Regional crop-protection services need a folding, battery-powered spraying quadcopter to treat field crops and orchards where tractors cannot go. They buy by open tender and keep machines for years, so field crews must be able to exchange damaged units with ordinary hand tools. A crew of two carries the machine in a van, opens it beside the field and works from farm tracks, refilling and changing packs many times a day. It meets pesticides, dust, damp, heat up to 40 °C and a hose-down every evening. The depots already own chargers for 18-cell lithium packs.

It is a mid-priced product: a low bid matters, but so does a season without breakdowns. The maker is a drone builder. It lays up no fibre composites, and its deburring drum takes nothing longer than 400 mm.

| Need | Target or limit |
|---|---|
| Yearly volume | 3000 |
| Payload | 50 L, 50 kg |
| Spraying | 12 L/min over a swath of at least 6 m |
| Flight at full load, spraying | 0.12 h (about 7 min) |
| Supply | 75.6 V at full charge, 13 kW mean at full load |
| Peak lift | at least 1.8 times take-off weight |
| Mass with pack, tank empty | at most 55 kg |
| Folded, width × length × height | at most 900 × 1500 × 900 mm |
| Space swept by the rotors | at most 3.5 × 3.5 m |
| Opening and folding | no tools, at most 60 N to release each arm |
| Standing, tank full | stable on a 10° slope |
| Wash-down | electrics to IPX6 |

**Design reasoning**

**What 50 litres asks of each corner**

1. I budget 48.5 kg with the pack. Take-off mass is then 98.5 kg, or 966 N, and each rotor carries 242 N in hover. I size each corner for 490 N. Four give 1960 N, 2.03 times the weight.

2. The folded length sets the rotor size. Rotors of 1400 mm stand 1724 mm apart across and 1524 mm along, so their discs clear by 124 mm. Rotors of 1600 mm would hover on less power. At the same clearance and arm angle, though, each arm grows by 157 mm, and the folded machine reaches about 1660 mm against 1500.

3. Ideal hover power is T^1.5/√(2ρA) = 1.93 kW a rotor. With an assumed figure of merit of 0.7 and 90 % drive efficiency, four take 12.3 kW, which leaves 0.7 kW for spraying. The flight needs 13 kW × 0.12 h = 1.56 kWh. With a fifth kept in reserve, an 18-cell, 30 Ah pack (2.0 kWh) fits at the budget mass only.

**Folding four long arms beside one body**

4. Front arms fold back and rear arms forward, alongside the frame. Folding down fails, because an 821 mm arm reaches the ground from pivots at 458 and 534 mm. At one height the folded arms would collide. The front pivots therefore sit 38 mm above the rails' middle and the rear ones 38 mm below, which leaves 26 mm between the 50 mm tubes.

5. The arms are bought carbon tubes, 50 × 46 mm. At the root's end, 490 N × 683 mm on 3480 mm³ gives 96 MPa.

6. Each pivot is vertical, so thrust does not load the latch. The root bears in its fork at the pivot and 85 mm further out, where the force is 490 × 821/85 = 4.7 kN. The latch holds the motor's reaction: 30 N·m over 84 mm is 360 N. A screwed collar would hold too, but can be left half tight. I choose a lever that passes centre by 12° and lies on the tube, with a urethane pad as its spring. A proximity switch reports the locked position.

7. The hinge brackets are ribbed A380 castings on 10 mm hollow dowels. The dowels take the shear, and the two lower M6 screws take about 3.3 kN each.

**A frame that the tank hangs through**

8. With its necks the tank is about 620 mm deep. Stood on top of the rails it would end above 1 m, so its 344 mm belly hangs between rails 360 mm apart. Rails, cross beams and stubs share one 25 × 60 mm 6063-T6 extrusion with 6 mm chords for threads and two M6 screw ports. At full thrust a rail sees about 340 N·m, and at most about 36 MPa.

9. The middle beam is two stubs, 258 mm apart, so that the 248 mm pump block passes when the tank lifts out. The tank rests on two cradles over four load cells, which weigh the liquid.

10. The pack sits behind the tank. Measured from the rotors' middle, liquid and pack alone shift the centre of gravity 19 mm forward. With the tank empty, the pack shifts it about 45 mm aft.

11. The skids stand 542 mm apart. With the liquid's middle at 496 mm, the machine tips sideways at about 28°.

**Direct drive and blades that fold**

12. Hover takes about 2.8 kW at the shaft. At an estimated 1950 rpm that is 13.5 N·m, against 14 rated. Peak thrust asks for 27 N·m, against 30. A direct outer-rotor motor, 138 × 25 mm, gives this without a gearbox to seal. Two 6003 bearings carry it; the lower one takes the thrust.

13. Blades are moulded in PA6-GF30, since we lay up no composites and 24,000 a year pay for moulds. Each turns on a 12 mm steel bush between friction washers.

**Six metres of swath without a boom**

14. A 6 m boom would reach far past the rotors and need its own folding. Two spinning-disc nozzles hang under the rear rotors instead, 1.72 m apart, and throw droplets into the downwash. An 83 mm disc at 7000 rpm has a rim speed of 30 m/s. The nozzles swing up for transport.

15. Each nozzle has its own impeller pump. At 8000 rpm the 41 mm vanes run at 17 m/s, so ρu²/2 is about 1.5 bar. Moving 6 L/min at 1.3 bar takes 13 W of water power from an 80 W motor.

**Current and water in one housing**

16. Hover draws 195 A and full thrust about 580 A for seconds. The pack connector is rated 400 A, and 600 A for 30 s. Two copper bars of 45 mm² feed the four motor sockets.

17. Sealing the large covers would need long gaskets that every service visit disturbs. Hood and rear cover stay unsealed, and each board has its own lid on foam gaskets, with sealed sockets.

18. Motor leads run inside the tubes and through slit rubber seals, so they are changed with their plugs on. Each makes a bow behind its hinge for the fold. The rear tubes also carry the nozzle's hose and lead, with slack for its swing.

**How the pieces are made**

- Rails, beams, stubs: sawn extrusion, drilled and tapped in jigs, anodised.
- Brackets, arm roots, levers, motor mounts: die-cast with draft and ribs, machined at fits, seats and screw holes, powder-coated.
- Stator carriers, bells, shafts, pins, dowels, bushes, spacers: turned. Hub plates and leg mounts: milled.
- Pivot sleeves: headed, hardened and ground.
- Trays, stays, cradles, radar bracket: laser-cut and bent 5052. The nose tray, rails, crossbars and skids are too long for the drum, so their edges are broken by hand.
- Retainers and bus bars: laser-cut. Cable seals: laser-cut rubber.
- Blades, nozzle and pump parts, clips, saddles, tees, caps, guides, camera bracket, lids, hood, rear cover: injection-moulded, with draft and even walls.
- Tank: rotationally moulded HDPE. Skids: bent tube. Crossbars and feed pipes: sawn tube. Foot sleeves: moulded rubber. Foam gaskets: die-cut. Circuit boards: etched and soldered FR4.
- Bought: tubes, motors, controllers, bearings, pack, connectors, sensors, valves, fasteners.

**Assembly and service**

1. Join rails, beams and brackets; add clips, load cells and cradles.
2. Fit the landing gear, then the nose and tail with their boards, and the battery guides.
3. Build each arm complete with its motor, hang it on its pivot, fit the latch and set its stud.
4. Fit the nozzles, plug in the leads, and fit the covers.
5. Lower in the tank with its pumps, then the pack, and fit the rotors.

For service, the tank lifts out once the pack, two hoses and one plug are off. With the tank and covers off and its leads unplugged, an arm comes away as a unit with hex keys and a spanner.

**Check against the brief**

- Payload: 50 kg is not shown until the motors have torque to spare in hover. Volume is estimated at 53 L to the brim, which leaves 3 L of air above 50 L; to be tested. With its top 25 mm lower the tank would hold 50.1 L and no air; over about 1180 cm² those 25 mm add 2.9 L.
- Spraying: rate and swath to be tested.
- Flight and power: at the budget mass, 13 kW and 7.4 min. My parts total nearer 52 kg; then about 13.7 kW and 7.0 min, both just missed, and air at 40 °C adds another 0.5 kW. About 6 kg must come out, down to 46 kg, to hold both at 40 °C: 12.3 × (96/98.5)^1.5 × 1.04 + 0.7 = 13.0 kW. What the stronger hinge castings and the second catches add must come out too. A weight list of all parts must show where, and both are to be tested.
- Supply: 75.6 V, met.
- Peak lift: 2.03, or 1.96 at 52 kg; thrust to be tested. Its 2780 rpm takes 2780/45 = 62 V before losses, and 64 V at 40 °C. The pack's voltage at 580 A must first be worked out, and the motor rewound if that is too low.
- Mass: 48.5 kg budgeted, about 52 kg estimated, against 55 kg; open until the weight list includes the stronger castings and second catches.
- Folded: about 770 × 1350 × 825 mm, met.
- Rotor sweep: 3.12 × 2.92 m, met.
- Release: no tools, and each latch is set to 50 N; with the second catch it is to be tested, as is the pull out of the transport clips.
- Slope: about 28° sideways and over 15° forward, met.
- IPX6: to be tested. The sockets' IP67 does not cover jets, and the other bought electrics, among them flight controller, receiver, pack, pack connector, camera and radars, have no rating yet; each needs one, or a sealed box.
- Pesticides and dust: not shown. The EPDM seals must be soaked in the services' products, and changed to FKM if they swell; the vented motors must be run in dust.
- A season without breakdowns: fatigue of hinge castings and blades is still to be worked out.
- Yearly volume: the tooling suits 3000 a year; the price is not costed, and must be before a bid.

Weak spots, and what must change:

- The hinge casting is estimated at 145 MPa against 160 MPa yield. It must be thickened until it sees at most 160/1.5 = 107 MPa, which adds weight.
- Motors hover near their rated torque, and at 52 kg right on it; with the centre of gravity 19 mm forward, the front pair takes 2.5 % more. The 6 kg must come out, or the motors need longer stators.
- Blade flutter is estimated near 3800 rpm in damp nylon. Heat of 40 °C lowers that; it must be recalculated, and the blade stiffened if it nears the cap. The drive is rated to 3000 rpm, but a full pack could spin it unloaded to 3400. The motor controllers, spare ones too, are set to cap it at 3000; peak thrust needs about 1950 × √2.03 = 2780, and at 40 °C 2780 × 1.04 = 2890, so thrust is to be tested with the cap set.
- The latch has no second catch. Each lever must get one. Its form and place are still to be worked out, and its release must be tested against 60 N.
- Four rotors cannot spare one: if a motor stops, the machine falls. The buyer must be asked whether it needs a parachute.

The model that follows does not have the stronger hinge castings and the second catches yet. I will not release it for flight before they are in. The weight must be put right before you can count on the full flight.

design.py (build123d, millimetres) builds the pieces and their assembly, and ends with product, the parts list, where each made piece names the folder of its shop programs. Its other words: bodies: what moves as one, the first standing still; joins: how the copies of a body hold; joints: a tree, each at 0 in the pose drawn; stops: copies that meet at the end of a range; loops: pins that close a linkage; cables: drawn only; order: each copy with the way it comes from, and how far; show: about six seconds of the product at work; bends: pressed aside as the other moves; carries: the load of its use; yearly: how many are made in a year; spec: the ratings, loads, sizes and flows of such a product; drives: what moves each axis; tools: tool points with their payload; balances: it walks, flies, swims or balances. Part 1 of 5:

FILE: design.py
"""Folding 50-litre spraying quadcopter. The nose points to -y, the machine's left side to +x."""

import math
from collections import Counter, defaultdict
from functools import cache

from build123d import *


# ---- Skeleton
PIVOT_X, FRONT_Y, REAR_Y = 242, -262, 185  # the four fold axes
RAIL_Z, ARM_STEP = 496, 38  # front arms lie this far above the rails' middle and rear arms as far below, so that they stack when folded
ARM_ANGLE, FOLD = 39.5, 129.5  # open arm against the cross axis; travel of the fold
ARM_L, TUBE_OFF = 821, 21  # pivot to rotor axis along the tube; the tube lies beside the pivot
ROTOR_R, BLADE_BOLT, BLADE_Z, HUB_TURN = 700, 65, 124, 3
BLADE_FOLD, NOZZLE_FOLD, CAMERA_TILT = (-127, 123), 90, 45

# ---- Frame
RAIL_W, RAIL_H, RAIL_OUT = 25, 60, 205
RAIL_WALL, RAIL_CHORD, PORT_Z, PORT_BOSS = 1.6, 6, 18, 9.5  # extruded section with two M6 screw ports
CHORD_OFF = 7  # screws in the chords pass beside the ports
BEAM_OFF, FOOT_BOLT_OFF, RAIL_END = 28, 34, 33  # cross beam and foot bolts from the pivot; rail past the beam
BEAM_YS = (FRONT_Y - BEAM_OFF, 38, REAR_Y + BEAM_OFF)
STUB_END = 129  # the middle beam is two stubs, between which the tank's pumps pass
DOWEL_D, DOWEL_SEAT = 10, 3  # hollow dowels through the rail locate each hinge's foot and leave its screws' clamp to the rail
RAIL_X, RAIL_IN, RAIL_TOP, RAIL_LOW = RAIL_OUT - RAIL_W / 2, RAIL_OUT - RAIL_W, RAIL_Z + RAIL_H / 2, RAIL_Z - RAIL_H / 2
CLIP_YS, CLIP_W, CLIP_T = (-160, 83), 28, 4
SEAT_YS, CELL_PITCH, CELL_H, CELL_OFF = (-152, -54), 16, 29, 26  # load cells and cradles in the notches under the tank's shoulders
CRADLE_X, CRADLE_T, CRADLE_RAMP = 194, 3, 48
CRADLE_Y = sum(SEAT_YS) / 2
CELL_YS = (CRADLE_Y - CELL_OFF, CRADLE_Y + CELL_OFF)

# ---- Hinge and latch; u runs along the open arm from the pivot, v toward the side that it folds to
FORK_H, FORK_GAP, FORK_TIP, FORK_SIDE, FOOT_T, FOOT_L = 78, 60.1, 93, 16, 19, 44
STOP_V, STOP_GAP, STOP_T, STOP_END = -52, 1, 11, 58
STOP_PAD, STOP_PAD_U, STOP_POCKET = (21, 6), 42, (24, 4)  # the latch's spring: a urethane pad, squeezed by 1 mm when locked
SENSOR_U, SENSOR_V, SENSOR_THREAD, SENSOR_H, SENSOR_TAIL = 120, -60, 8, 4.5, 10  # under the lever, 1.5 mm from the locked stud
PIN_D, PIN_PLAY, PIN_FLAT, PIVOT_BUSH = 8, 0.04, 3.5, (12, 9, 18, 1)  # the bush: outside, length, flange and wall
PIVOT_D, PIVOT_WASHER_T = 10, 1.6  # the sleeves take a rotor's peak thrust at the arm's length
LEVER_AT, LEVER_TURN, LEVER_L, STUD_L, PAST_CENTRE = (76, -70), 5, 116, 90, 4
ARM_PIN_L, LEVER_PIN_L, LINK_SLOT = 21, 17, 8.4
LATCH_SPRING = 0.5  # degrees that the arm springs further into its pad as the lever passes centre, 12 degrees from shut
ROOT_FROM, ROOT_BLOCK, ROOT_END, ROOT_D, ROOT_SIDE, ROOT_BOLT_U, LUG_R, LUG_T = 14, 102, 138, 58, 12, 70, 14.5, 8
TUBE_D, TUBE_BORE, TUBE_FROM, TUBE_PAST, SEAL_D, SEAL_U, SEAL_T = 50, 46, 26, 24, 44, 18, 5
ROOT_FLUTES = ((-20.5, 8.5), (-10.5, 6), (0, 9.5), (10.5, 6), (20.5, 8.5))  # height and width; their floors follow the tube
LINK_L = STUD_L + 2 * PIN_FLAT
# Across, up and diameter of what runs in an arm; the front arms carry the first four
LANES = {"plus": (0, 5.5, 5.5), "minus": (0, -5.5, 5.5), "signal": (7, 9, 4), "sensor": (-7, -11, 2.5), "nozzle": (-13, -5, 4), "hose": (-10, 8, 10)}

# ---- Rotor drive; heights from the tube's axis, x outward from the rotor's axis
MOUNT_FROM, MOUNT_TO, MOUNT_D, DECK_D, DECK_Z, DECK_T, SHELF_Z = -72, 56, 60, 92, 38, 7, 29
LUG_FROM, LUG_TO, LUG_W, LUG_Z, SLIT, CLAMP_Z, CLAMP_XS = -52, 28, 30, -44, 2, -37, (-44, -14, 19)
HOSE_HOLE_X, GROMMET_D, LEAD_HOLE_X, LEAD_HOLE_D, MOTOR_PCD = 39, 18, -105, 30, 84
MOUNT_PIN, MOUNT_PIN_X, CARRIER_PILOT = (5, 16), -34, 2  # a dowel sets the mount on its tube, and a pilot the motor on the mount
BEARING, BEARING_RING, BEARING_ZS, WAVE_GAP = (17, 35, 10), 22.8, (41, 74), 0.8  # two 6003; the lower takes the thrust, the upper floats on a wave washer
STATOR_D, STATOR_BORE, STATOR_Z, STATOR_H, SLOTS = 138, 100, 52, 25, 36
BELL_D, RING_Z, RING_TOP, BELL_SPIGOT, BELL_TOP, BELL_BOSS, BELL_FLOOR = 147, 48, 82, 143, 102, 60, 88
SHAFT_SEAT, SHAFT_HEAD, PILOT_D, RETAINER_T, RETAINER_PCD = 22, 27, 12, 4, 9.4
HUB_PCD, HUB_W, HUB_END, HUB_T, PLATE_T, BLADE_T, WASHER_T, BUSH_D = 46, 62, 19, 7, 9, 14, 1, 12
BOLT_BOSS, BOLT_BOSS_H = 32, 3.5
HUB_GAP, BLADE_BORE = BLADE_T + 2 * WASHER_T, BUSH_D + 0.2
HUB_FACE, PLATE_Z = BLADE_Z - HUB_GAP / 2, BLADE_Z + HUB_GAP / 2
ESC_FROM, ESC_TO, ESC_W, ESC_TOP, ESC_TAB = -208, -78, 56, 66, -56
SADDLE_X, SADDLE_L, SADDLE_SCREWS = -166, 48, [(x, y) for x in (-16, 16) for y in (-33, 33)]
# radius, leading edge, trailing edge, pitch, thickness, rise, land at both edges, and the power by which the tail thins; the rise inboard is the cone that thrust and spin give the blade
BLADE_ROWS = [(92, 19, -19, 0, 5.2, 1.5, 4, 0.5), (108, 20, -21, 7, 5.1, 1, 3.6, 0.5), (135, 24, -36, 16, 5.5, 1.5, 1.8, 0.5), (175, 27, -50, 20, 5.5, 3.5, 1, 0.5), (240, 28, -50, 18, 5.5, 5, 0.9, 0.6),
              (350, 26, -42, 13, 5.5, 6, 0.9, 1), (500, 21, -30, 10, 5.5, 3, 0.9, 2), (640, 15, -19, 8, 5, -4, 0.9, 2), (ROTOR_R, 9, -17, 7, 3.4, -9, 0.9, 2)]
# Shares of the chord and of the thickness; full inboard and nose-heavy outboard, so that flutter lies a quarter above the motor's top speed even in damp nylon
BLADE_NOSE, BLADE_TAIL = [(0, 0), (0.02, 0.55), (0.08, 0.9), (0.18, 1)], [(0.32, 0.98), (0.5, 0.79), (0.7, 0.44), (0.86, 0.18), (1, 0)]
BLADE_COLLAR, COLLAR_SIDE = [(-20, 20, 19.9), (29, 20, 20), (52, 9, 9)], [(-21, 7), (36, 7, 20), (53, 3), (53, -0.3), (24, -7, 20), (-21, -7)]
COLLAR_RIM, COLLAR_RIB, COLLAR_SKIN, BLADE_EYE = 3.3, 3, 4.2, 20.4  # the collar is cored from below

# ---- Nozzle; heights from its pivot
NOZZLE_X, NOZZLE_Z, NOZZLE_SCREWS = -4, -98, [(x, y) for x in (-29, 3) for y in (-9, 9)]
STALK_D, STALK_FLATS, CHEEK_T, FRICTION_T, HEAD_D, HEAD_Z, HEAD_PCD, SHROUD_D, SHROUD_Z = 29, 27, 3.5, 1.2, 58, -144, 47, 96, -231
SPRAY_MOTOR_D, SPRAY_MOTOR_H, SPRAY_MOTOR_Z, SPRAY_PCD, SHAFT_D, SHAFT_FLAT = 36, 50, -204, 25, 5, 2
DISC_D, DISC_Z, DISC_HUB, INLET_X, INLET_Z, VALVE_H, HOSE_D = 83, -236, 13, 38, -176, 28, LANES["hose"][2]
NOZZLE_WALL, NOZZLE_PIVOT, PIPE_D, PIPE_WALL, PIPE_L, PIPE_X, PIPE_SEAT = 3, 5.3, 6, 0.5, 33, 11, 8
FRICTION_D, DISC_SPRING = 20, (10, 5.2, 0.5, 0.56)  # rubber washers under a disc spring hold the folded stalk; outside, bore, thickness and fitted height

# ---- Landing gear
SKID_D, SKID_WALL, SKID_R, SKID_X, FOOT_D, FOOT_LEN, FOOT_Y = 28, 1.5, 62, 271, 52, 82, 259
LEG_X, LEG_BEND_Z, LEG_LEAN, SOCKET_W, SOCKET_H, FLANGE_T = RAIL_X - CHORD_OFF, 395, 12, 34, 38, 6
KNEES, HEELS, ARCH_LOW, ARCH_TOP, ARCH_X, ARCH_Z = ((-394, 178), (361, 176)), (-369, 356), (-190, 183), (-88, 66), 250, 126
TEE_X, BAR_D, TEE_BOLT, TEE_SCREWS, TEE_GAP = 228, 20, 36, [(22, -16), (22, 24)], 0.6
LEG_SCREWS = [(0, -25), (0, 25), (-25, -CHORD_OFF), (-25, CHORD_OFF)]
LEG_BOLT_Z = -26

# ---- Tank and pumps
TANK_WALL, TANK_BLEND, NECK_BLEND, TANK_W, BELLY_W, TANK_FRONT, TANK_MID, TANK_BACK = 3, 5, 12, 424, 344, -274, -95, 23
TANK_SEAT, TANK_FOOT, FOOT_PART = RAIL_TOP + CELL_H + CRADLE_T, 542, 195  # the notch's ceiling, the feet's soles, and the line along which the mould parts between them
TANK_ACROSS, TANK_ALONG = [14, 6, 12, 22, 9, 8, 9, 9, 5.5, 5.5, 14, 14, 14], [11, 9, 10, 9, 9, 6, 6, 9, 9, 9, 9, 11]  # blends of its edges
TANK_RISE = 25  # lifts the tank's top and its necks, for air above 50 litres
CAP_X, CAP_Z, CAP_LEAN, CAP_D, CAP_H, NECK_D, NECK_TOP, NECK_EDGE, GASKET_T = 147, 784 + TANK_RISE, 11, 132, 34, 114, -9, 6, 3
CAP_PITCH, THREAD_H, THREAD_Z, CAP_BORE, LUG_ANGLES = 6, 2, -28, 122, (45, 135, 225, 315)
PAD_Y, PUMP_Y, PUMP_Z, METER_Z, GAUGE_AT, DRAIN_AT, SUMP_Z = 14, 58, 218, 299, (0, -55), (0, -100), 188
GAUGE_GROMMET, OUTLET_SEAL, SEAL_FLANGE = (20, 15), (32, 26), 2  # top-hat seals in the tank's wall: hole and bore
PUMP_SCREWS, METER_SCREWS = [(x, PUMP_Z + z) for x in (-28, 28) for z in (18, 50)], [(x, METER_Z + 20) for x in (-25, 25)]
PUMP_FACE, PUMP_D, PUMP_END, PUMP_FLANGE, PUMP_PCD = 58, 58, 124, 64, 68
IMPELLER_D, VOLUTE_L, OUTLET_OFF = 42, 14, 18
INSERT_D, INSERT_L, PUMP_OUTLET, PUMP_PLATE, INLET_BORE, CROSS_BORE = 7, 11, 48, 4, 21, 17
STRAINER_Y, STRAINER_L, STRAINER_THREAD, STRAINER_BUSH, VENT_AT = 28, 122, 11, 28, (49, -13, 36)  # the strainer screws out to the rear; a float vent on each chamber lets the pumps prime
FLANK_PANEL, FRONT_PANEL, PANEL_DEPTH = [(-280, 440), (-45, 440, 15), (-45, 395, 15), (-120, 325, 15), (-280, 325)], (-45, 45, 315, 560), 2.5  # sunk into the belly; the flanks' run out to the front
BACK_PANEL = (400, 670)  # flutes that stiffen the back

# ---- Covers and electrics
HOOD_WALL, HOOD_SIDE, HOOD_LOW, HOOD_DRAFT, HOOD_PULL, HOOD_PANEL = 2.4, 209, 428, 1.5, 35, (36, -330, 2)  # it leaves its mould leaning forward; the sunk panel's half width, front and depth
# From the chin to the tank: crown, ridge's edge, ridge's foot, brow's foot, brow's top, wing's edge; then y and z of the shoulder
HOOD_ROWS = [([(0, -540, 400), (41, -537, 400), (68, -521, 400), (135, -499, 400), (149, -493, 400), (176, -483, 400)], (-446, 400)),
             ([(0, -559, 446), (46, -555, 446), (75, -532, 446), (137, -505, 446), (151, -499, 446), (177, -488, 446)], (-445, 446)),
             ([(0, -561, 522), (47, -557, 520), (76, -532, 506), (137, -505, 522), (149, -500, 537), (176, -489, 541)], (-443, 542)),
             ([(0, -468, 589), (54, -468, 584), (83, -458, 564), (137, -452, 561), (150, -450, 562), (176, -448, 563)], (-410, 558)),
             ([(0, -365, 642), (63, -365, 637), (90, -365, 619), (138, -365, 612), (151, -365, 610), (178, -365, 607)], (-350, 588)),
             ([(0, -312, 660), (69, -312, 654), (95, -312, 638), (139, -312, 634), (152, -312, 634), (178, -312, 633)], (-305, 607)),
             ([(0, -255, 677), (75, -255, 671), (100, -255, 654), (140, -255, 651), (153, -255, 661), (179, -255, 662)], (-255, 630))]
HOOD_ACROSS, HOOD_ALONG = [40, 5, 4, 4, 3.5, 5, 7], [12, 6, 60, 60, 30]
HOOD_EDGE = [(-545, 421.5, 0), (-528, 422, 6), (-518, 436, 8), (-489, 440, 30), (-450, 426, 30), (-327, 431, 6), (-327, 580, 10), (-278, 580, 6)]  # y and z: chin, rim, and the step over the front hinges
HOOD_SCREW_YS, HOOD_SCREW_Z = (-350, -415), 443
TRAY_T, TRAY_Z, TRAY_SCREW_XS, CLINCH_HOLE, STAY_W, STAY_FOOT_Y = 2, 431, (-110, -40, 40, 110), 4.2, 14, -413
REAR_W, REAR_FRONT, REAR_BACK, REAR_LOW, REAR_WALL, BAY_W, BAY_BACK, ANTENNA = 420, 122, 290, 440, 2.5, 270, 199, (179, 198, 616)
REAR_DRAFT, COVER_FOOT_Y, COVER_FOOT_T, COVER_SCREW_XS, COVER_SCREW_Z, REAR_TRAY_W = 1, 115, 3, (-110, -40, 40, 110), 453, 260
REAR_ACROSS, REAR_ALONG, BAY_RIBS = [10, 4, 4, 6, 3, 14, 8], [4, 4, 6, 4, 3, 7], (-88, -78, 78, 88)  # blends of its edges; ribs that guide the battery
BATTERY_W, BATTERY_YS, BATTERY_ZS, GUIDE_X, GUIDE_T = 254, (53, 197), (345, 572), 142, 4  # 18 cells, 30 Ah
BOARD_T, STANDOFF_L = 1.6, 8
# Each board lies under a lid that seals on its tray and on its sockets' flanges
FLANGE_H, FOAM_T, FOAM_FIT, LID_T, LID_GAP, LID_POST, ROUND_SOCKET, PLUG_TOP = 9, 3, 2.1, 3, 1, 8, (15, 10), 24
POWER_BOARD, POWER_BOARD_Z, POWER_HOLES = (200, 66), 485, [(x, y) for x in (-95, 0, 95) for y in (-23, 23)]
BAR_HALF, BAR_YS, BAR_T, BAR_GAP = 69, (1.5, 16.5), 3, 1.5  # copper bars behind the power board
MOTOR_SOCKETS, TERMINALS = [(x, 0) for x in (-62, -36, 36, 62)], [(s * -12, s * sum(BAR_YS) / 2) for s in (1, -1)]
SOCKET_PINS, SOCKET_PIN, SOCKET_SHELL, TERMINAL_PIN, TERMINAL_D, PIN_L = [(0, 7.5), (0, -7.5)], 5.3, (6.5, 13), 8, 13, 7
SIGNAL_BOARD, SIGNAL_BOARD_Y, SIGNAL_HOLES = (170, 56), -360, [(x, y) for x in (-80, 80) for y in (-21, 21)]
SIDES = {1: "left", -1: "right"}
# Round sockets of the two boards, in each board's own x y
POWER_PLUGS = {f"{what} {side}": (-s * x, 24.5) for s, side in SIDES.items() for what, x in (("signal", 36), ("sensor", 56), ("nozzle", 78))}
POWER_PLUGS |= {"link": (-56, -24.5), "tank": (56, -24.5), "radars": (-18, -24.5)}
SIGNAL_PLUGS = {f"{what} {side}": (s * x, y) for s, side in SIDES.items() for what, x, y in (("signal", 48, 17), ("sensor", 66, 17), ("cells", 66, 0))}
SIGNAL_PLUGS |= {"link": (48, 0), "pilot": (-48, 0), "camera": (-48, -17), "radar": (48, -17), "receiver": (66, -17)}
PILOT_Y, DAMPERS, DAMPER_H, RECEIVER_AT = -434, [(x, y) for x in (-46, 46) for y in (-24, 24)], 10, (115, -420)
CAMERA_Y, CAMERA_Z, CAMERA_LUG, CAMERA_SCREWS, RADAR_Z, RADAR_PITCH = -500, 328, 18, [(-20, -490), (20, -490)], 376, 36

DRAFT, SHUT_OFF = 0.55, 3.2  # of the mouldings: walls, and edges along which cavity and core meet
CAST_DRAFT, CORE_DRAFT, POCKET_DRAFT, STOCK = 1, 0.6, 3, 0.35  # of the die castings: walls, cores that are machined after, shallow pockets; stock on machined faces
PITCH = {3: 0.5, 4: 0.7, 5: 0.8, 6: 1, 8: 1.25, 10: 1, 24: 1.5}
CLEAR = {3: 3.4, 4: 4.5, 5: 5.5, 6: 6.6, 8: 8.4}
SUB, COMMON = Mode.SUBTRACT, Mode.INTERSECT
X, Y, Z = Vector(1, 0, 0), Vector(0, 1, 0), Vector(0, 0, 1)
TOP, END, SIDE = Plane.XY, Plane.YZ, Plane.XZ  # sketches in x y, y z and x z; SIDE's offsets run along -y
ARM = Plane.XY.rotated((0, 0, -ARM_ANGLE))


# ---- Sketches and features
def polar(r, angle):
    return r * math.cos(math.radians(angle)), r * math.sin(math.radians(angle))


def slope(angle):
    return math.tan(math.radians(angle))


def circle_of(d, count, start=0):
    return [polar(d / 2, start + 360 * k / count) for k in range(count)]


def blended(corners, closed=True):
    """Lines through corners (point, radius), with an arc at each corner that has a radius."""
    spans = []
    for k, (p, r) in enumerate(corners):
        if not r:
            spans.append((p,))
            continue
        a, b = (corners[k - 1][0] - p).normalized(), (corners[(k + 1) % len(corners)][0] - p).normalized()
        half = math.radians(a.get_angle(b)) / 2
        spans.append((p + a * (r / math.tan(half)), p + (a + b).normalized() * (r / math.sin(half) - r), p + b * (r / math.tan(half))))
    edges = []
    for span, after in zip(spans, spans[1:] + (spans[:1] if closed else spans[-1:])):
        if len(span) == 3:
            edges.append(Edge.make_three_point_arc(*span))
        if (after[0] - span[-1]).length > 1e-6:
            edges.append(Edge.make_line(span[-1], after[0]))
    return Wire(edges)


def sketch(plane, points):
    """A closed outline of points (a, b) or (a, b, corner radius)."""
    if sum(p[0] * q[1] - q[0] * p[1] for p, q in zip(points, points[1:] + points[:1])) < 0:
        points = points[::-1]
    return Face(blended([(plane.from_local_coords((p[0], p[1], 0)), p[2] if len(p) > 2 else 0) for p in points]))


def rect(a0, a1, b0, b1, r=0):
    return [(a0, b0, r), (a1, b0, r), (a1, b1, r), (a0, b1, r)]


def both(half, about=0):
    """An outline and its mirror image: about=0 mirrors the first coordinate, 1 the second."""
    return half + [tuple(-c if k == about else c for k, c in enumerate(p)) for p in half[::-1] if p[about]]


def hexagon(across_flats):
    return circle_of(across_flats / math.cos(math.pi / 6), 6)


def pad(plane, points, start, end, mode=Mode.ADD):
    extrude(sketch(plane.offset(start), points), amount=end - start, dir=plane.z_dir, mode=mode)


def tapered(face, along, angle=DRAFT):
    """A prism whose sides lean in from the face, so that it leaves a mould."""
    prism = Solid.extrude(face, along)
    sides = [side for side in prism.faces() if abs(side.normal_at().dot(along.normalized())) < 0.01]
    return prism.draft(sides, Plane(face.center(), z_dir=along), angle)


def drafted(plane, points, start, end, mode=Mode.ADD, angle=DRAFT):
    add(tapered(sketch(plane.offset(start), points), plane.z_dir * (end - start), angle), mode=mode)


def parted(plane, points, start, end, mode=Mode.ADD, angle=DRAFT):
    """A prism that is widest on its plane, where the mould parts."""
    add(tapered(sketch(plane, points), plane.z_dir * start, angle) + tapered(sketch(plane, points), plane.z_dir * end, angle), mode=mode)


def cones(points, along, d, length, mode=Mode.ADD, angle=DRAFT):
    add([Solid.make_cone(d / 2, d / 2 - length * slope(angle), length, Plane(p, z_dir=along)) for p in points], mode=mode)


def turned(points, mode=Mode.ADD, plane=Plane.XY):
    """Revolves an outline of (radius, height) about the plane's normal."""
    revolve(sketch(Plane(plane.origin, plane.x_dir, -plane.y_dir), points), Axis(plane.origin, plane.z_dir), mode=mode)


def rods(points, along, d, length, mode=Mode.ADD):
    add([Solid.make_cylinder(d / 2, length, Plane(p, z_dir=along)) for p in points], mode=mode)


def holes(points, along, d, depth):
    rods(points, along, d, depth, SUB)


def tapped(points, along, d, depth):
    """Blind threads, with the core drilled three pitches deeper and the drill's point."""
    core, deep = d - PITCH[d], depth + 3 * PITCH[d]
    for p in points:
        turned([(0, 0), (d / 2, 0), (d / 2, depth), (core / 2, depth), (core / 2, deep), (0, deep + 0.3 * core)], SUB, Plane(p, z_dir=along))


def lead_in(points, along, d, size=0.5):
    for p in points:
        turned([(0, 0), (d / 2 + size, 0), (d / 2 - 0.5, size + 0.5), (0, size + 0.5)], SUB, Plane(p, z_dir=along))


def at_z(points, z):
    return [(x, y, z) for x, y in points]


def ring_section(outer, inner, length, edge=0):
    rim = [(outer / 2 - edge, 0), (outer / 2, edge), (outer / 2, length - edge), (outer / 2 - edge, length)] if edge else [(outer / 2, 0), (outer / 2, length)]
    return [(inner / 2, 0), *rim, (inner / 2, length)]


def ring(outer, inner, length, edge=0):
    with BuildPart() as part:
        turned(ring_section(outer, inner, length, edge))
    return part.part


def inside_corners(part, longer):
    """The sharp hollow edges of a piece that are longer than a size."""
    sides = defaultdict(list)
    for face in part.faces():
        for edge in face.edges():
            sides[edge].append(face)
    def hollow(edge):
        a, b = (face.normal_at(edge @ 0.5) for face in sides[edge])
        return a.get_angle(b) > 30 and part.is_inside(edge @ 0.5 + (a - b).normalized() * 0.1)
    return ShapeList(edge for edge in sides if len(sides[edge]) == 2 and edge.length > longer and hollow(edge))


def faceted(facets, radius, wall=0):
    """A convex body with rounded edges, or the room inside its wall. Each facet is (point, outward direction) and stands on both sides of x = 0."""
    core = Solid.make_box(2000, 2000, 2000, Plane((-1000, -1000, -500)))
    for (x, y, z), (a, b, c) in facets:
        for s in (1, -1) if a else (1,):
            core = core.split(Plane((s * x, y, z), z_dir=(s * a, b, c)).offset(-radius), Keep.BOTTOM)
    return core.offset_3d([], radius - wall, kind=Kind.ARC)


def cut_corners(points, blends):
    """Poles of a run of straights and parabolas: each inner corner is cut back by its blend."""
    poles = [points[0]]
    for before, p, after, blend in zip(points, points[1:], points[2:], blends):
        a, b = (p + (q - p) * min(blend / (q - p).length, 0.46) for q in (before, after))
        poles += [a, p, b]
    return poles + [points[-1]]


def sculpted(rows, across, along, wall=0):
    """The faces of a skin over a net, or of the inside of its wall. A row runs from the middle to the left and is mirrored;
    across holds the blends at its points and along those at the inner rows. Seen from outside, the rows follow one another to the left of their run."""
    net = [cut_corners([Vector(-x, y, z) for x, y, z in row[:0:-1]] + [Vector(p) for p in row], across[:0:-1] + across) for row in rows]
    net = list(zip(*(cut_corners(column, along) for column in zip(*net))))
    def sunk(i, j):
        ways = [net[i + a][j + b] - net[i][j] if 0 <= i + a < len(net) and 0 <= j + b < len(net[0]) else None for a, b in ((0, 1), (1, 0), (0, -1), (-1, 0))]
        normals = [a.cross(b).normalized() for a, b in zip(ways, ways[1:] + ways[:1]) if a is not None and b is not None]
        mean = sum(normals, Vector()) / len(normals)
        return net[i][j] - mean * (wall / mean.dot(mean))
    def patch(poles):
        corners = [poles[0][0], poles[0][-1], poles[-1][-1], poles[-1][0]]
        normal = (corners[2] - corners[0]).cross(corners[3] - corners[1]).normalized()
        if len(poles) == len(poles[0]) == 2 and abs(normal.dot(corners[1] - corners[0])) < 1e-7:
            return Face(Wire.make_polygon(corners))
        return Face.make_bezier_surface(poles)
    poles = [[sunk(i, j) for j in range(len(net[0]))] for i in range(len(net))]
    spans = lambda count: [slice(k, k + 2 + k % 3) for k in range(count - 1) if k % 3 < 2]
    return [patch([row[j] for row in poles[i]]) for i in spans(len(poles)) for j in spans(len(poles[0]))]


def under_skin(block, faces):
    """The part of a block that a skin covers."""
    return min(block.split(Shell(faces), Keep.ALL), key=lambda part: part.bounding_box().size.X)


def facing(p, q, across):
    """The facet through the edge p q that runs along the given direction, as (point, outward direction)."""
    return p, tuple((Vector(q) - Vector(p)).cross(Vector(across)))


def slopes(side_view):
    """Facets across the machine through a side view (y, z) that runs from the front over the top to the rear."""
    return [facing((0, *p), (0, *q), -X) for p, q in zip(side_view, side_view[1:])]


# ---- Frame
def rail_section():
    with BuildSketch() as section:
        RectangleRounded(RAIL_W, RAIL_H, 2)
        inner, web = RAIL_W / 2 - RAIL_WALL, RAIL_WALL / 2
        for low, high in ((-PORT_Z + web, PORT_Z - web), (PORT_Z + web, RAIL_H / 2 - RAIL_CHORD), (RAIL_CHORD - RAIL_H / 2, -PORT_Z - web)):
            add(sketch(TOP, rect(-inner, inner, low, high, 1)), mode=SUB)
        for s in (-1, 1):
            add(sketch(TOP, both([(PORT_BOSS / 2, s * (PORT_Z - PORT_BOSS / 2), 4.5), (PORT_BOSS / 2, s * (RAIL_H - RAIL_CHORD) / 2)])))
        with Locations((0, PORT_Z), (0, -PORT_Z)):
            Circle((6 - PITCH[6]) / 2, mode=SUB)
    return section.face()


RAIL_MID, RAIL_L = (FRONT_Y + REAR_Y) / 2, BEAM_YS[2] - BEAM_YS[0] + 2 * RAIL_END
RAIL_FRONT, PORT_THREAD, STAY_THREAD = BEAM_YS[0] - RAIL_END, 22, 14


def rail_holes():
    """Holes of the left rail, as (point, direction): across it for the dowels, the stub's screws and the clips' screws, and threads in its chords."""
    dowels, stub, clips = ([((RAIL_W / 2, y, z), -X) for y in ys for z in (-PORT_Z, PORT_Z)] for ys in ((*BEAM_YS[::2], FRONT_Y + FOOT_BOLT_OFF, REAR_Y - FOOT_BOLT_OFF), BEAM_YS[1:2], CLIP_YS))
    under = [((-CHORD_OFF, y + v, -RAIL_H / 2), Z) for y in BEAM_YS[::2] for u, v in LEG_SCREWS[:2]]
    above = [((CHORD_OFF, y, RAIL_H / 2), -Z) for y in (*(y + s * CELL_PITCH for y in CELL_YS for s in (-1, 1)), COVER_FOOT_Y)]
    return dowels, stub, clips, under + above


def make_left_rail():
    dowels, stub, clips, chords = rail_holes()
    with BuildPart() as part:
        extrude(SIDE.offset(RAIL_L / 2 - RAIL_MID) * rail_section(), amount=RAIL_L, dir=Y)
        for places, d in ((dowels, DOWEL_D), (stub, CLEAR[6]), (clips, CLEAR[4])):
            holes([p for p, way in places], -X, d, RAIL_W)
        for p, way in chords:
            holes([p], way, 4, RAIL_CHORD + 1)
        holes([(0, RAIL_FRONT, PORT_Z)], Y, 6, STAY_THREAD)
    return part.part


def make_right_rail():
    with BuildPart() as part:
        add(mirror_of(make_left_rail))
    return part.part


def mirror_of(make, about=Plane.YZ):
    return make().mirror(about)


def beam_holes():
    """Threads in the chords of a cross beam: leg mounts and nose tray below, rear tray and battery guides above."""
    under = [(s * (LEG_X + u), v) for s in (-1, 1) for u, v in LEG_SCREWS[2:]] + [(x, -CHORD_OFF) for x in TRAY_SCREW_XS]
    above = [(x, CHORD_OFF) for x in TRAY_SCREW_XS] + [(s * GUIDE_X, -CHORD_OFF) for s in (-1, 1)]
    return [((x, y, -RAIL_H / 2), Z) for x, y in under] + [((x, y, RAIL_H / 2), -Z) for x, y in above]


def make_cross_beam():
    with BuildPart() as part:
        extrude(END.offset(-RAIL_IN) * rail_section(), amount=2 * RAIL_IN, dir=X)
        for s in (-1, 1):
            holes([(s * RAIL_IN, 0, z) for z in (-PORT_Z, PORT_Z)], X * -s, 6, PORT_THREAD)
        for p, way in beam_holes():
            holes([p], way, 4, RAIL_CHORD + 1)
    return part.part


STUB_THREAD = (GUIDE_X, -CHORD_OFF, RAIL_H / 2)


def make_beam_stub():
    """Carries the front end of a battery guide. Both its chords are tapped, so that it can be turned over for the right side."""
    with BuildPart() as part:
        extrude(END.offset(STUB_END) * rail_section(), amount=RAIL_IN - STUB_END, dir=X)
        holes([(RAIL_IN, 0, z) for z in (-PORT_Z, PORT_Z)], -X, 6, PORT_THREAD)
        for s in (-1, 1):
            holes([(*STUB_THREAD[:2], s * STUB_THREAD[2])], Z * -s, 4, RAIL_CHORD + 1)
    return part.part


FOOT_DOWEL = (DOWEL_D - 0.05, 6.4, RAIL_W + DOWEL_SEAT - 0.4, 0.4)  # short of its seat's floor, so that the rail is gripped


def make_foot_dowel():
    return ring(*FOOT_DOWEL)


CLIP_X, CLIP_JAW, BUMPER_X, BUMPER_D, BUMPER_H = PIVOT_X + TUBE_OFF - RAIL_OUT, 4.5, 15, 8, 3.3


def make_clip_bumper():
    with BuildPart() as part:
        turned([(0, -CLIP_JAW - 2), (3.5, -CLIP_JAW - 2), (4.7, -CLIP_JAW), (4.15, -CLIP_JAW), (4.15, 0), (5, 0), (3.8, BUMPER_H, 1.5), (0, BUMPER_H)])
    return part.part


def make_arm_clip(drilled=True):
    """Jaws that keep a folded arm behind two rubber bumpers, which stand 6 mm closer than the tube is thick; the origin lies on the rail's outer face."""
    x, z, r = CLIP_X, -ARM_STEP, TUBE_D / 2
    with BuildPart() as part:
        with BuildSketch(mode=Mode.PRIVATE) as profile:
            add(sketch(TOP, [(0, PORT_Z + 7), (CLIP_T, PORT_Z + 7), (CLIP_T, -3, 2), (x - 16, z + 22), (x - 22, z - 16), (0, -RAIL_H / 2)]))
            add(sketch(TOP, [(CLIP_T, -6.3, 1.5), (x - 14, z + 18), (x - 18, z - 15), (CLIP_T, -28.9, 1.5)]), mode=SUB)
            with Locations((x, z)):
                Circle(r + CLIP_JAW)
                for s in (-1, 1):
                    add(sketch(TOP, [(a, s * b, corner) for a, b, corner in ((0, r, 0), (23, r, 6), (31, r + 5, 1), (29, r + 8.5, 1), (22.5, r + CLIP_JAW, 3), (0, r + CLIP_JAW, 0))]))
                Circle(r + 0.3, mode=SUB)
                add(sketch(TOP, rect(0, 34, -r - 0.3, r + 0.3)), mode=SUB)
        for s in (-1, 1):
            add(tapered(SIDE * profile.face(), Y * s * CLIP_W / 2))
        if drilled:
            holes([(x + BUMPER_X, 0, z - TUBE_D)], Z, BUMPER_D, 2 * TUBE_D)
            holes([(0, 0, s * PORT_Z) for s in (-1, 1)], X, CLEAR[4], CLIP_T + 1)
    return part.part


# ---- Hinge and latch
FOOT_X, RIB_H, RIB_T, FOOT_SEAT, WALL_V, FORK_LEAD = RAIL_OUT - PIVOT_X, 4.5, 4, 11, STOP_V - STOP_GAP, 1
FOOT_FRONT, FOOT_LOW, FOOT_HEEL = FOOT_X + FOOT_T, -ARM_STEP - PORT_Z - 10, -BEAM_OFF - 7
HEEL_TIP, COVE_R, COVE_END = -51.5, 3, 14  # the foot runs out into the fork's plate by a sloping heel and a cove
BOLT_WEB, POST_RIM = 8, 8  # two slanted webs and a rim lead the arm's moment past the window to the foot's bolts
WINDOW_RIM, POST_RIB = 3.5, 6.5  # the window's rim, and its thicker side along the post
STOP_RIM, WALL_COVE = 7.5, 6.5  # the stop wall's solid end, and its radius to the plates
FOOT_BOLTS = [(y, s * PORT_Z - ARM_STEP) for y in (-BEAM_OFF, FOOT_BOLT_OFF) for s in (-1, 1)]
SLOT_CUTS = ((-140, 60, 14), (-140, -80, 8), (-140, -87.5, -1), (-46, 60, -15))  # the milled parts of the fork's slot: from y, to y, down to x
CABLE_WINDOW, WINDOW_R = (-33, 19, -7, 18), 8  # y and z; the post beside it ties the fork's plates together


def on_arm(u, v, r=0):
    p = ARM.from_local_coords((u, v, 0))
    return p.X, p.Y, r


def fork_plan():
    (lu, lv), wall = LEVER_AT, WALL_V - STOP_T
    heel, back = (wall - FOOT_X * math.sin(math.radians(ARM_ANGLE))) / math.cos(math.radians(ARM_ANGLE)), FOOT_X - STOCK
    return [on_arm(FORK_TIP, FORK_SIDE, 5), on_arm(FORK_TIP, lv + 8, 8), on_arm(lu + 9, lv - 10, 9), on_arm(lu - 9, lv - 10, 9), on_arm(lu - 22, wall, 12), (back, heel + 0.3), (back, FOOT_L - 0.3),
            (FOOT_FRONT, FOOT_L), (FOOT_FRONT, 27, 10), on_arm(-2, FORK_SIDE, 16)]


def fork_core():
    """The slot as it is cast, drafted toward the fork's tip."""
    tip, corner_y = 80, (WALL_V - FOOT_FRONT * math.sin(math.radians(ARM_ANGLE))) / math.cos(math.radians(ARM_ANGLE))
    nose, gap = on_arm(STOP_END, WALL_V), FORK_GAP / 2 - STOCK
    def rounded(start, radius):
        with BuildPart(mode=Mode.PRIVATE) as core:
            pad(TOP, [*start, (*nose[:2], 4), (nose[0] - 20, nose[1] - 16, 0), (nose[0] - 20, -150), (120, -150), (120, 90)], -FORK_H, FORK_H)
            pad(SIDE, both([(x, gap + (x - tip) * slope(CORE_DRAFT)) for x in (-40, 120)], 1), -100, 160, COMMON)
            fillet([edge for face in core.faces() if abs(face.normal_at().Z) > 0.99 for edge in face.edges() if -39 < edge.center().X and edge.bounding_box().max.X < 20 and edge.bounding_box().min.Y > -149], radius)
        return core.part
    return rounded([(FOOT_FRONT, 90), (FOOT_FRONT, corner_y, 4)], 2) & rounded([(-40, 90), (-40, corner_y + (FOOT_FRONT + 40) * slope(ARM_ANGLE))], WALL_COVE)


def rib_pockets(plane, region, ribs, bosses, depth):
    """Sinks what ribs (outlines) and bosses (place, diameter) leave of a region."""
    with BuildSketch(mode=Mode.PRIVATE) as cells:
        add(sketch(TOP, region))
        add([sketch(TOP, rib) for rib in ribs] + [Pos(*at) * Face(Wire.make_circle(d / 2)) for at, d in bosses], mode=SUB)
    for cell in cells.faces():
        if cell.area > 35:
            rounded = Face(cell.outer_wire().offset_2d(-1.6).offset_2d(1.6))
            add(tapered(plane * rounded, plane.z_dir * depth, POCKET_DRAFT if abs(depth) < 10 else 2.3), mode=SUB)


@cache
def make_left_hinge_bracket(cast=False):
    """The fork at the front left; turned over, it serves at the rear left. The origin lies on the pivot."""
    top, gap, (lu, lv), back = FORK_H / 2, FORK_GAP / 2, LEVER_AT, FOOT_X - STOCK
    pins, (y0, y1, z0, z1), half = [(0, 0), on_arm(lu, lv)[:2]], CABLE_WINDOW, RIB_T / 2
    heel = [(HEEL_TIP, -top), (FOOT_HEEL, FOOT_LOW, 10)]
    with BuildPart() as part:
        pad(TOP, fork_plan(), -top, top)
        with BuildPart(mode=Mode.PRIVATE) as foot:
            drafted(END, [*heel, (FOOT_L, FOOT_LOW, 10), (FOOT_L, 0), (HEEL_TIP, 0)], FOOT_FRONT, back, angle=math.degrees(math.atan2(0.3, FOOT_T + STOCK)))
            pad(END, [*heel, (COVE_END - 10, FOOT_LOW), (COVE_END, -top)], FOOT_FRONT, FOOT_FRONT + COVE_R + 1)
            pad(SIDE, [(back, FOOT_LOW), (FOOT_FRONT - 0.6, FOOT_LOW), (FOOT_FRONT, -top, COVE_R), (FOOT_FRONT + COVE_R + 1, -top), (FOOT_FRONT + COVE_R + 1, 1 - top), (back, 1 - top)], -FOOT_L, -HEEL_TIP, COMMON)
        add(foot.part)
        add(fork_core(), mode=SUB)
        pad(Plane(ARM.origin, ARM.x_dir, -ARM.y_dir), both([(FORK_TIP - 3, gap - 2), (FORK_TIP, gap + FORK_LEAD), (130, gap + FORK_LEAD)], 1), -60, 100, SUB)
        drafted(END, rect(*CABLE_WINDOW, WINDOW_R), back, FOOT_FRONT + 1, SUB, 2)
        # a grid of ribs on one face, long ribs on the other
        plate = [(-27.5, 6), (27.3, -60.5), (55.5, -60.5), (lu - 9, lv - 4.5), LEVER_AT, (FORK_TIP - 6, lv + 1), (FORK_TIP - 3.5, lv + 9), (FORK_TIP - 3.5, FORK_SIDE - 3.5), (-2, FORK_SIDE - 3.5)]
        along, across = [rect(-40 if v else 0, 95, v - 1.5, v + 1.5) for v in (-40, -20, 0)], [rect(u - 1.5, u + 1.5, v, 20) for u, v in ((0, 0), (19, -40), (38, -70), (57, -70), (lu, -70))]
        under_cove = [tuple(ARM.to_local_coords(Vector(x, y)))[:2] for x, y, r in rect(back, FOOT_FRONT + COVE_R + 0.2, HEEL_TIP - 2, FOOT_L)]
        for s, ribs in ((1, along + across), (-1, along + across[::4] + [under_cove])):
            rib_pockets(ARM.offset(s * top), plate, ribs, [((0, 0), 17), (LEVER_AT, 17)], -s * RIB_H)
        # ribs behind the foot, round its bolts and the cables' window, and behind the stop wall
        region = [(FOOT_HEEL + 2, FOOT_LOW + RIB_T), (FOOT_L - RIB_T, FOOT_LOW + RIB_T), (FOOT_L - RIB_T, top - RIB_T), (-49, top - RIB_T), (-49, RIB_T - top)]
        ribs = [rect(y - half, y + half, FOOT_LOW, top) for y in (-BEAM_OFF, 3)] + [rect(-50, 50, z - half, z + half) for z in (FOOT_LOW + RIB_T, PORT_Z - ARM_STEP)] + [rect(FOOT_L - 6, 50, FOOT_LOW, top)]
        sides, r = (y0 - WINDOW_RIM, y1 + POST_RIB), WINDOW_R + WINDOW_RIM
        ribs += [rect(FOOT_L - POST_RIM, 50, PORT_Z - ARM_STEP, top), rect(*sides, z0 - WINDOW_RIM, z1 + WINDOW_RIM, r)]
        for (y, z), side, web in zip(FOOT_BOLTS[1::2], sides, (-BOLT_WEB, BOLT_WEB)):
            ribs.append([(y - web / 2, z), (y + web / 2, z), (side, z0 + WINDOW_R), (side - web, z0 + WINDOW_R)])
        rib_pockets(END.offset(back), region, ribs, [(at, 14.5) for at in FOOT_BOLTS], FOOT_T - 4.2)
        with BuildPart(mode=Mode.PRIVATE) as behind_stop:
            for z in (-22, 0, 22):
                drafted(END, rect(-88, -53.5, z - 9.8, z + 9.8, 3), back, 8, angle=CAST_DRAFT)
            pad(ARM, rect(-30, STOP_END - STOP_RIM, -100, WALL_V - 5), -top, top, COMMON)
        add(behind_stop.part, mode=SUB)
        for s in (-1, 1):
            cones(at_z(pins, s * top), Z * -s, PIVOT_D - 1, top, SUB, 2)
            for at in at_z(pins, s * top):
                turned([(0, 0), (PIVOT_D / 2 + 0.5, 0), (PIVOT_D / 2 - 1, 1.5), (0, 1.5)], SUB, Plane(at, z_dir=Z * -s))
        cones([(back, *at) for at in FOOT_BOLTS], X, 4.8, FOOT_T - 1, SUB, 1.5)
        if not cast:
            pad(END, rect(-60, 60, FOOT_LOW, top), back, FOOT_X, SUB)
            for start, end, x in SLOT_CUTS:
                pad(END, rect(start, end, -gap, gap, 9.5), x, 100, SUB)
            holes(at_z(pins, -top), Z, PIVOT_D, FORK_H)
            holes([(FOOT_X, *at) for at in FOOT_BOLTS[:2]], X, CLEAR[6], FOOT_T)
            holes([(FOOT_X + FOOT_SEAT, *at) for at in FOOT_BOLTS[:2]], X, 11, FOOT_T - FOOT_SEAT + 3)
            holes([(FOOT_X, *at) for at in FOOT_BOLTS[2:]], X, 6, FOOT_T + 4)
            holes([(FOOT_X, *at) for at in FOOT_BOLTS], X, DOWEL_D, DOWEL_SEAT)
    return part.part


def make_right_hinge_bracket():
    with BuildPart() as part:
        add(mirror_of(make_left_hinge_bracket))
    return part.part


LEVER = Pos(*LEVER_AT) * Rot(0, 0, LEVER_TURN)
LEVER_PIN = (LEVER * Pos(LEVER_L, 0)).position
ARM_PIN = (LEVER * Pos(LEVER_L - math.sqrt(LINK_L**2 - PAST_CENTRE**2), -PAST_CENTRE)).position

def latch_at(fold):
    """How far the released lever has turned on the fork, and the link on the arm, at an angle of the fold."""
    reach = ARM_PIN.rotate(Axis.Z, fold) - LEVER.position
    opening = math.degrees(math.acos((LEVER_L**2 + reach.length**2 - LINK_L**2) / (2 * LEVER_L * reach.length)))
    lever = math.degrees(math.atan2(reach.Y, reach.X)) - opening
    link = Vector(polar(LEVER_L, lever)) - reach
    return lever - LEVER_TURN, math.degrees(math.atan2(link.Y, link.X) - math.asin(PAST_CENTRE / LINK_L)) - LEVER_TURN - fold


ROOT_PAD, PAD_U, PAD_TOP = both(both([(7.4, 13, 3), (8, 0, 0)], 1)), 85, FORK_GAP / 2 - 0.05


def make_arm_root(cast=False):
    """Socket for the tube, with the pivot's lugs and the latch's clevis. The origin lies on the pivot."""
    half, pin, axis, lean, bore = ROOT_D / 2, ARM_PIN, -TUBE_OFF, slope(CAST_DRAFT), TUBE_D + 0.1
    def drawn(y, size):
        """A size at the parting, where it has come to at y."""
        return size - abs(y - axis) * lean
    flank, parting = axis - 25, SIDE.offset(-axis)
    with BuildPart() as part:
        pad(END, both([(ROOT_SIDE, drawn(ROOT_SIDE, half), 2), (axis, half), (flank, drawn(flank, half), 2), (flank, 14.3, 1), (STOP_V, 14, 1.5)], 1), ROOT_FROM, ROOT_BLOCK)
        with BuildPart(mode=Mode.PRIVATE) as clevis:
            pad(TOP, [(pin.X - 15, STOP_V), (pin.X - 7.3, STOP_V, 7.5), (pin.X - 6.9, pin.Y - 7, 6), (ROOT_BLOCK, pin.Y - 7, 6.5), (ROOT_BLOCK, STOP_V + 1), (pin.X - 15, STOP_V + 1)], -half, half)
            drafted(SIDE, rect(0, ROOT_END, -ARM_PIN_L / 2 - 0.3, ARM_PIN_L / 2 + 0.3), -STOP_V - 1, 8 - pin.Y, COMMON, CAST_DRAFT)
        add(clevis.part)
        heel = [(ROOT_FROM - 1, flank + 5), (ROOT_FROM + 3.2, flank - 0.1), (STOP_PAD_U - 15.5, flank - 0.1), (STOP_PAD_U - 14.5, -90)]  # it clears the fork's foot
        pad(TOP, [*heel, *((drawn(y, ROOT_BLOCK), y) for y in (-90, axis, 20)), (ROOT_FROM - 1, 20)], -half, half, COMMON)
        rods([(ROOT_BLOCK - 2, axis, 0)], X, ROOT_D - 1, ROOT_END - ROOT_BLOCK + 2)
        cones([(SENSOR_U, SENSOR_V, 0)], Y, 12, 15, angle=-2)
        cones([(SENSOR_U, SENSOR_V, 0)], Y, 4.4, 11, SUB, 2)
        with BuildPart(mode=Mode.PRIVATE) as lugs:
            pad(TOP, [(ROOT_FROM, axis), (ROOT_FROM, LUG_R + 0.5), (-LUG_R, LUG_R, LUG_R - 0.5), (-LUG_R, -LUG_R, LUG_R - 0.5), (ROOT_FROM - 0.5, -LUG_R - 0.5, 5)], -half - 1, half + 1)
            drafted(END, rect(-30, 30, -half - STOCK - 0.5, half + STOCK + 0.5), ROOT_FROM, -LUG_R - 1, COMMON, CAST_DRAFT)
            pad(SIDE, both([(-LUG_R - 1, half - LUG_T + 0.5), (ROOT_FROM, half - LUG_T, 2)], 1), -30, 30, SUB)
        add(lugs.part)
        for s in (-1, 1):  # pads with a lead-in; they bear in the fork's tips before the sleeve's play is used up, and take the thrust's moment
            with BuildPart(mode=Mode.PRIVATE) as bearer:
                extrude(Pos(PAD_U, axis, s * (half - 0.6)) * sketch(TOP, ROOT_PAD), amount=2.4, dir=Z * s, taper=40)
                parted(parting, rect(0, ROOT_END, -PAD_TOP - STOCK - 0.2, PAD_TOP + STOCK + 0.2), -20, 20, COMMON, CAST_DRAFT)
            add(bearer.part)
        with BuildPart(mode=Mode.PRIVATE) as flutes:
            for z, w in ROOT_FLUTES:
                drafted(SIDE, rect(ROOT_FROM + 4, ROOT_BLOCK - 4, z - w / 2, z + w / 2, 2.8), -ROOT_SIDE, 12, angle=2)
            for s in (-1, 1):
                drafted(SIDE, rect(ROOT_FROM + 6, ROOT_BLOCK - 4, *sorted((s * 16, s * 24.6)), 2.8), -flank, 27, angle=2)
            turned([(0, 0), (SEAL_D / 2 + 4, 0), (SEAL_D / 2 + 4, TUBE_FROM - 4), (bore / 2 + 4, TUBE_FROM - 1), (bore / 2 + 4, ROOT_END), (0, ROOT_END)], SUB, Plane((0, axis, 0), z_dir=X))
        add(flutes.part, mode=SUB)
        drafted(SIDE, rect(ROOT_BOLT_U + 8, ROOT_BLOCK + 1, -LINK_SLOT / 2, LINK_SLOT / 2), -pin.Y - 8, 10 - pin.Y, SUB, -2)
        drafted(SIDE, rect(ROOT_BOLT_U + 9, ROOT_BLOCK - 4, -LINK_SLOT / 2, LINK_SLOT / 2, 2.5), -pin.Y - 8, -STOP_V - 2.5, SUB, 2)
        cones([(STOP_PAD_U, STOP_V, 0)], Y, *STOP_POCKET, SUB, POCKET_DRAFT)
        cones([(ROOT_END, axis, 0)], -X, bore - 2 * STOCK, ROOT_END - TUBE_FROM - STOCK, SUB, CORE_DRAFT)
        cones([(TUBE_FROM + 1, axis, 0)], -X, SEAL_D - 1.4, TUBE_FROM + 15, SUB, -CAST_DRAFT)
        turned([(0, 0), (bore / 2 + 0.5, 0), (bore / 2 - 1, 1.5), (0, 1.5)], SUB, Plane((ROOT_END, axis, 0), z_dir=-X))
        if not cast:
            holes([(ROOT_END, axis, 0)], -X, bore, ROOT_END - TUBE_FROM)
            holes([(ROOT_END, axis, 0)], -X, SEAL_D, ROOT_END - 4)
            for s in (-1, 1):
                pad(TOP, rect(-20, ROOT_FROM + 1, -30, 30), *sorted((s * half, s * (half + 2))), SUB)
                pad(TOP, rect(0, ROOT_END, -60, 30), *sorted((s * PAD_TOP, s * (half + 2))), SUB)
                lead_in([(0, 0, s * half)], Z * -s, PIVOT_BUSH[0], 1)
            holes([(pin.X, pin.Y, -half)], Z, PIN_D, ROOT_D)
            holes([(0, 0, -half)], Z, PIVOT_BUSH[0], ROOT_D)
            holes([(ROOT_BOLT_U, STOP_V, 0)], Y, 5, 12)
            holes([(SENSOR_U, SENSOR_V, 0)], Y, 6, 18)
    return part.part


LEVER_HALF, LEVER_SLOT, LEVER_REST = FORK_GAP / 2 - 0.2, LINK_SLOT + 0.6, 146
LEVER_REACH = -TUBE_OFF - math.sqrt((TUBE_D / 2) ** 2 - (LEVER_SLOT / 2) ** 2) - LEVER_AT[1]
LEVER_TOUCH = (LEVER_REACH - LEVER_REST * math.sin(math.radians(LEVER_TURN))) / math.cos(math.radians(LEVER_TURN))
# Its two long edges, from the pivot to the tip of the hook for a finger
LEVER_FACE = [(-7, 0), (-6.8, 7, 6.6), (LEVER_REST - 14, 7, 8), (LEVER_REST, LEVER_TOUCH), (LEVER_REST + 2, LEVER_TOUCH - 0.2), (157, -15, 6.5), (170, -15, 6.5), (176.5, -4.5, 1.5), (180, -7)]
LEVER_BACK = [(-6.5, -11.5, 8), (18, -15, 60), (70, -15, 200), (LEVER_L + 6, -10, 60), (147, -6, 8), (154, -19, 9), (172, -19, 9)]


def lever_channel():
    half, top = LEVER_HALF, LEVER_TOUCH
    with BuildPart(mode=Mode.PRIVATE) as channel:
        drafted(SIDE, both([(7.5, half - 4, 4.5), (17, half - 4, 4.5), (LEVER_L - 18, LEVER_SLOT / 2, 20), (162, LEVER_SLOT / 2)], 1), -top, 15, angle=1.2)
        pad(TOP, [(0, top), (0, -10.5), (20, -11.5, 50), (70, -11.5, 200), (LEVER_L + 6, -7, 60), (147, -3), (165, -3), (165, top)], -half, half, COMMON)
    return channel.part


def make_latch_lever(cast=False):
    """A channel that holds the link and lies against the tube, past centre. The origin lies on its pivot."""
    half, top = LEVER_HALF, LEVER_TOUCH
    with BuildPart() as part:
        drafted(SIDE, both([(-9, half + 0.6), (14, half + 0.6, 10), (LEVER_L - 10, LEVER_PIN_L / 2 + 0.2, 30), (186, LEVER_PIN_L / 2 + 0.2)], 1), -top, 20, angle=CAST_DRAFT)
        pad(TOP, LEVER_FACE + LEVER_BACK[::-1], -half, half, COMMON)
        add(lever_channel(), mode=SUB)
        for s in (-1, 1):
            cones([(0, 0, s * half)], Z * -s, PIVOT_D - 0.7, half, SUB, CAST_DRAFT)
        if not cast:
            holes([(0, 0, -half)], Z, PIVOT_D, 2 * half)
            holes([(LEVER_L, 0, -half)], Z, PIN_D, 2 * half)
    return part.part


PIN_R, PIN_EDGE = (PIN_D - PIN_PLAY) / 2, 0.4
SLEEVE_R, SLEEVE_FLATS, SLEEVE_HEAD, SLEEVE_THREAD = (PIVOT_D - PIN_PLAY) / 2, 14, 3, 12
SLEEVE_SHANK = [(0, -FORK_H), (SLEEVE_R - 0.3, -FORK_H), (SLEEVE_R, 0.3 - FORK_H), (SLEEVE_R, 0)]


def make_pivot_sleeve():
    with BuildPart() as part:
        turned(SLEEVE_SHANK + [(0, 0)])
        pad(TOP, hexagon(SLEEVE_FLATS), 0, SLEEVE_HEAD)
        tapped([(0, 0, -FORK_H)], Z, 6, SLEEVE_THREAD)
    return part.part


def cross_pin(length, bore):
    with BuildPart() as part:
        turned(ring_section(2 * PIN_R, 0, length, PIN_EDGE), plane=TOP.offset(-length / 2))
        for s in (-1, 1):
            pad(END, rect(-5, 5, -LINK_SLOT / 2, LINK_SLOT / 2), *sorted((s * PIN_FLAT, s * PIN_D)), SUB)
        holes([(-PIN_D, 0, 0)], X, bore, 2 * PIN_D)
    return part.part


def make_arm_pin():
    return cross_pin(ARM_PIN_L, 4)


def make_lever_pin():
    return cross_pin(LEVER_PIN_L, 4.2)


def make_pivot_bush():
    """Its flange lies on z = 0."""
    outside, length, flange, wall = PIVOT_BUSH
    with BuildPart() as part:
        turned([(PIVOT_D / 2, wall - length), (outside / 2 - 0.2, wall - length), (outside / 2, wall - length + 0.6), (outside / 2, 0), (flange / 2, 0), (flange / 2, wall), (PIVOT_D / 2, wall, 0.9)])
    return part.part


def make_stop_pad():
    with BuildPart() as part:
        rods([(0, 0, 0)], Z, *STOP_PAD)
    return part.part


def make_pivot_washer():
    """ISO 7093, M6."""
    return ring(18, 6.4, PIVOT_WASHER_T)


def cable_seal(count):
    """Shuts the arm's root and grips each lead. Finished leads go in through the slits, which the bore presses shut."""
    with BuildPart() as part:
        rods([(0, 0, -SEAL_T / 2)], Z, SEAL_D + 1.6, SEAL_T)
        for v, z, d in list(LANES.values())[:count]:
            holes([(v, z, -SEAL_T / 2)], Z, d - 0.3, SEAL_T)
            pad(TOP.rotated((0, 0, math.degrees(math.atan2(z, v)))), rect(math.hypot(v, z), SEAL_D, -0.2, 0.2), -SEAL_T, SEAL_T, SUB)
    return part.part


def make_front_cable_seal():
    return cable_seal(4)


def make_rear_cable_seal():
    return cable_seal(len(LANES))


def make_arm_tube():
    """Bought carbon tube, cut and drilled; the origin lies beside the pivot."""
    with BuildPart() as part:
        turned(rect(TUBE_BORE / 2, TUBE_D / 2, TUBE_FROM, ARM_L + TUBE_PAST), plane=END)
        holes([(u, -TUBE_D, 0) for u in (ROOT_BOLT_U, SENSOR_U)], Y, 5.1, 2 * TUBE_D)  # for the root's screw and the sensor's lead, on either hand
        holes([(ARM_L + MOUNT_PIN_X, 0, 0)], Z, MOUNT_PIN[0] + 0.05, TUBE_D)
        holes([(ARM_L + LEAD_HOLE_X, 0, 0)], Z, LEAD_HOLE_D, TUBE_D)  # way for the leads and their plugs
    return part.part
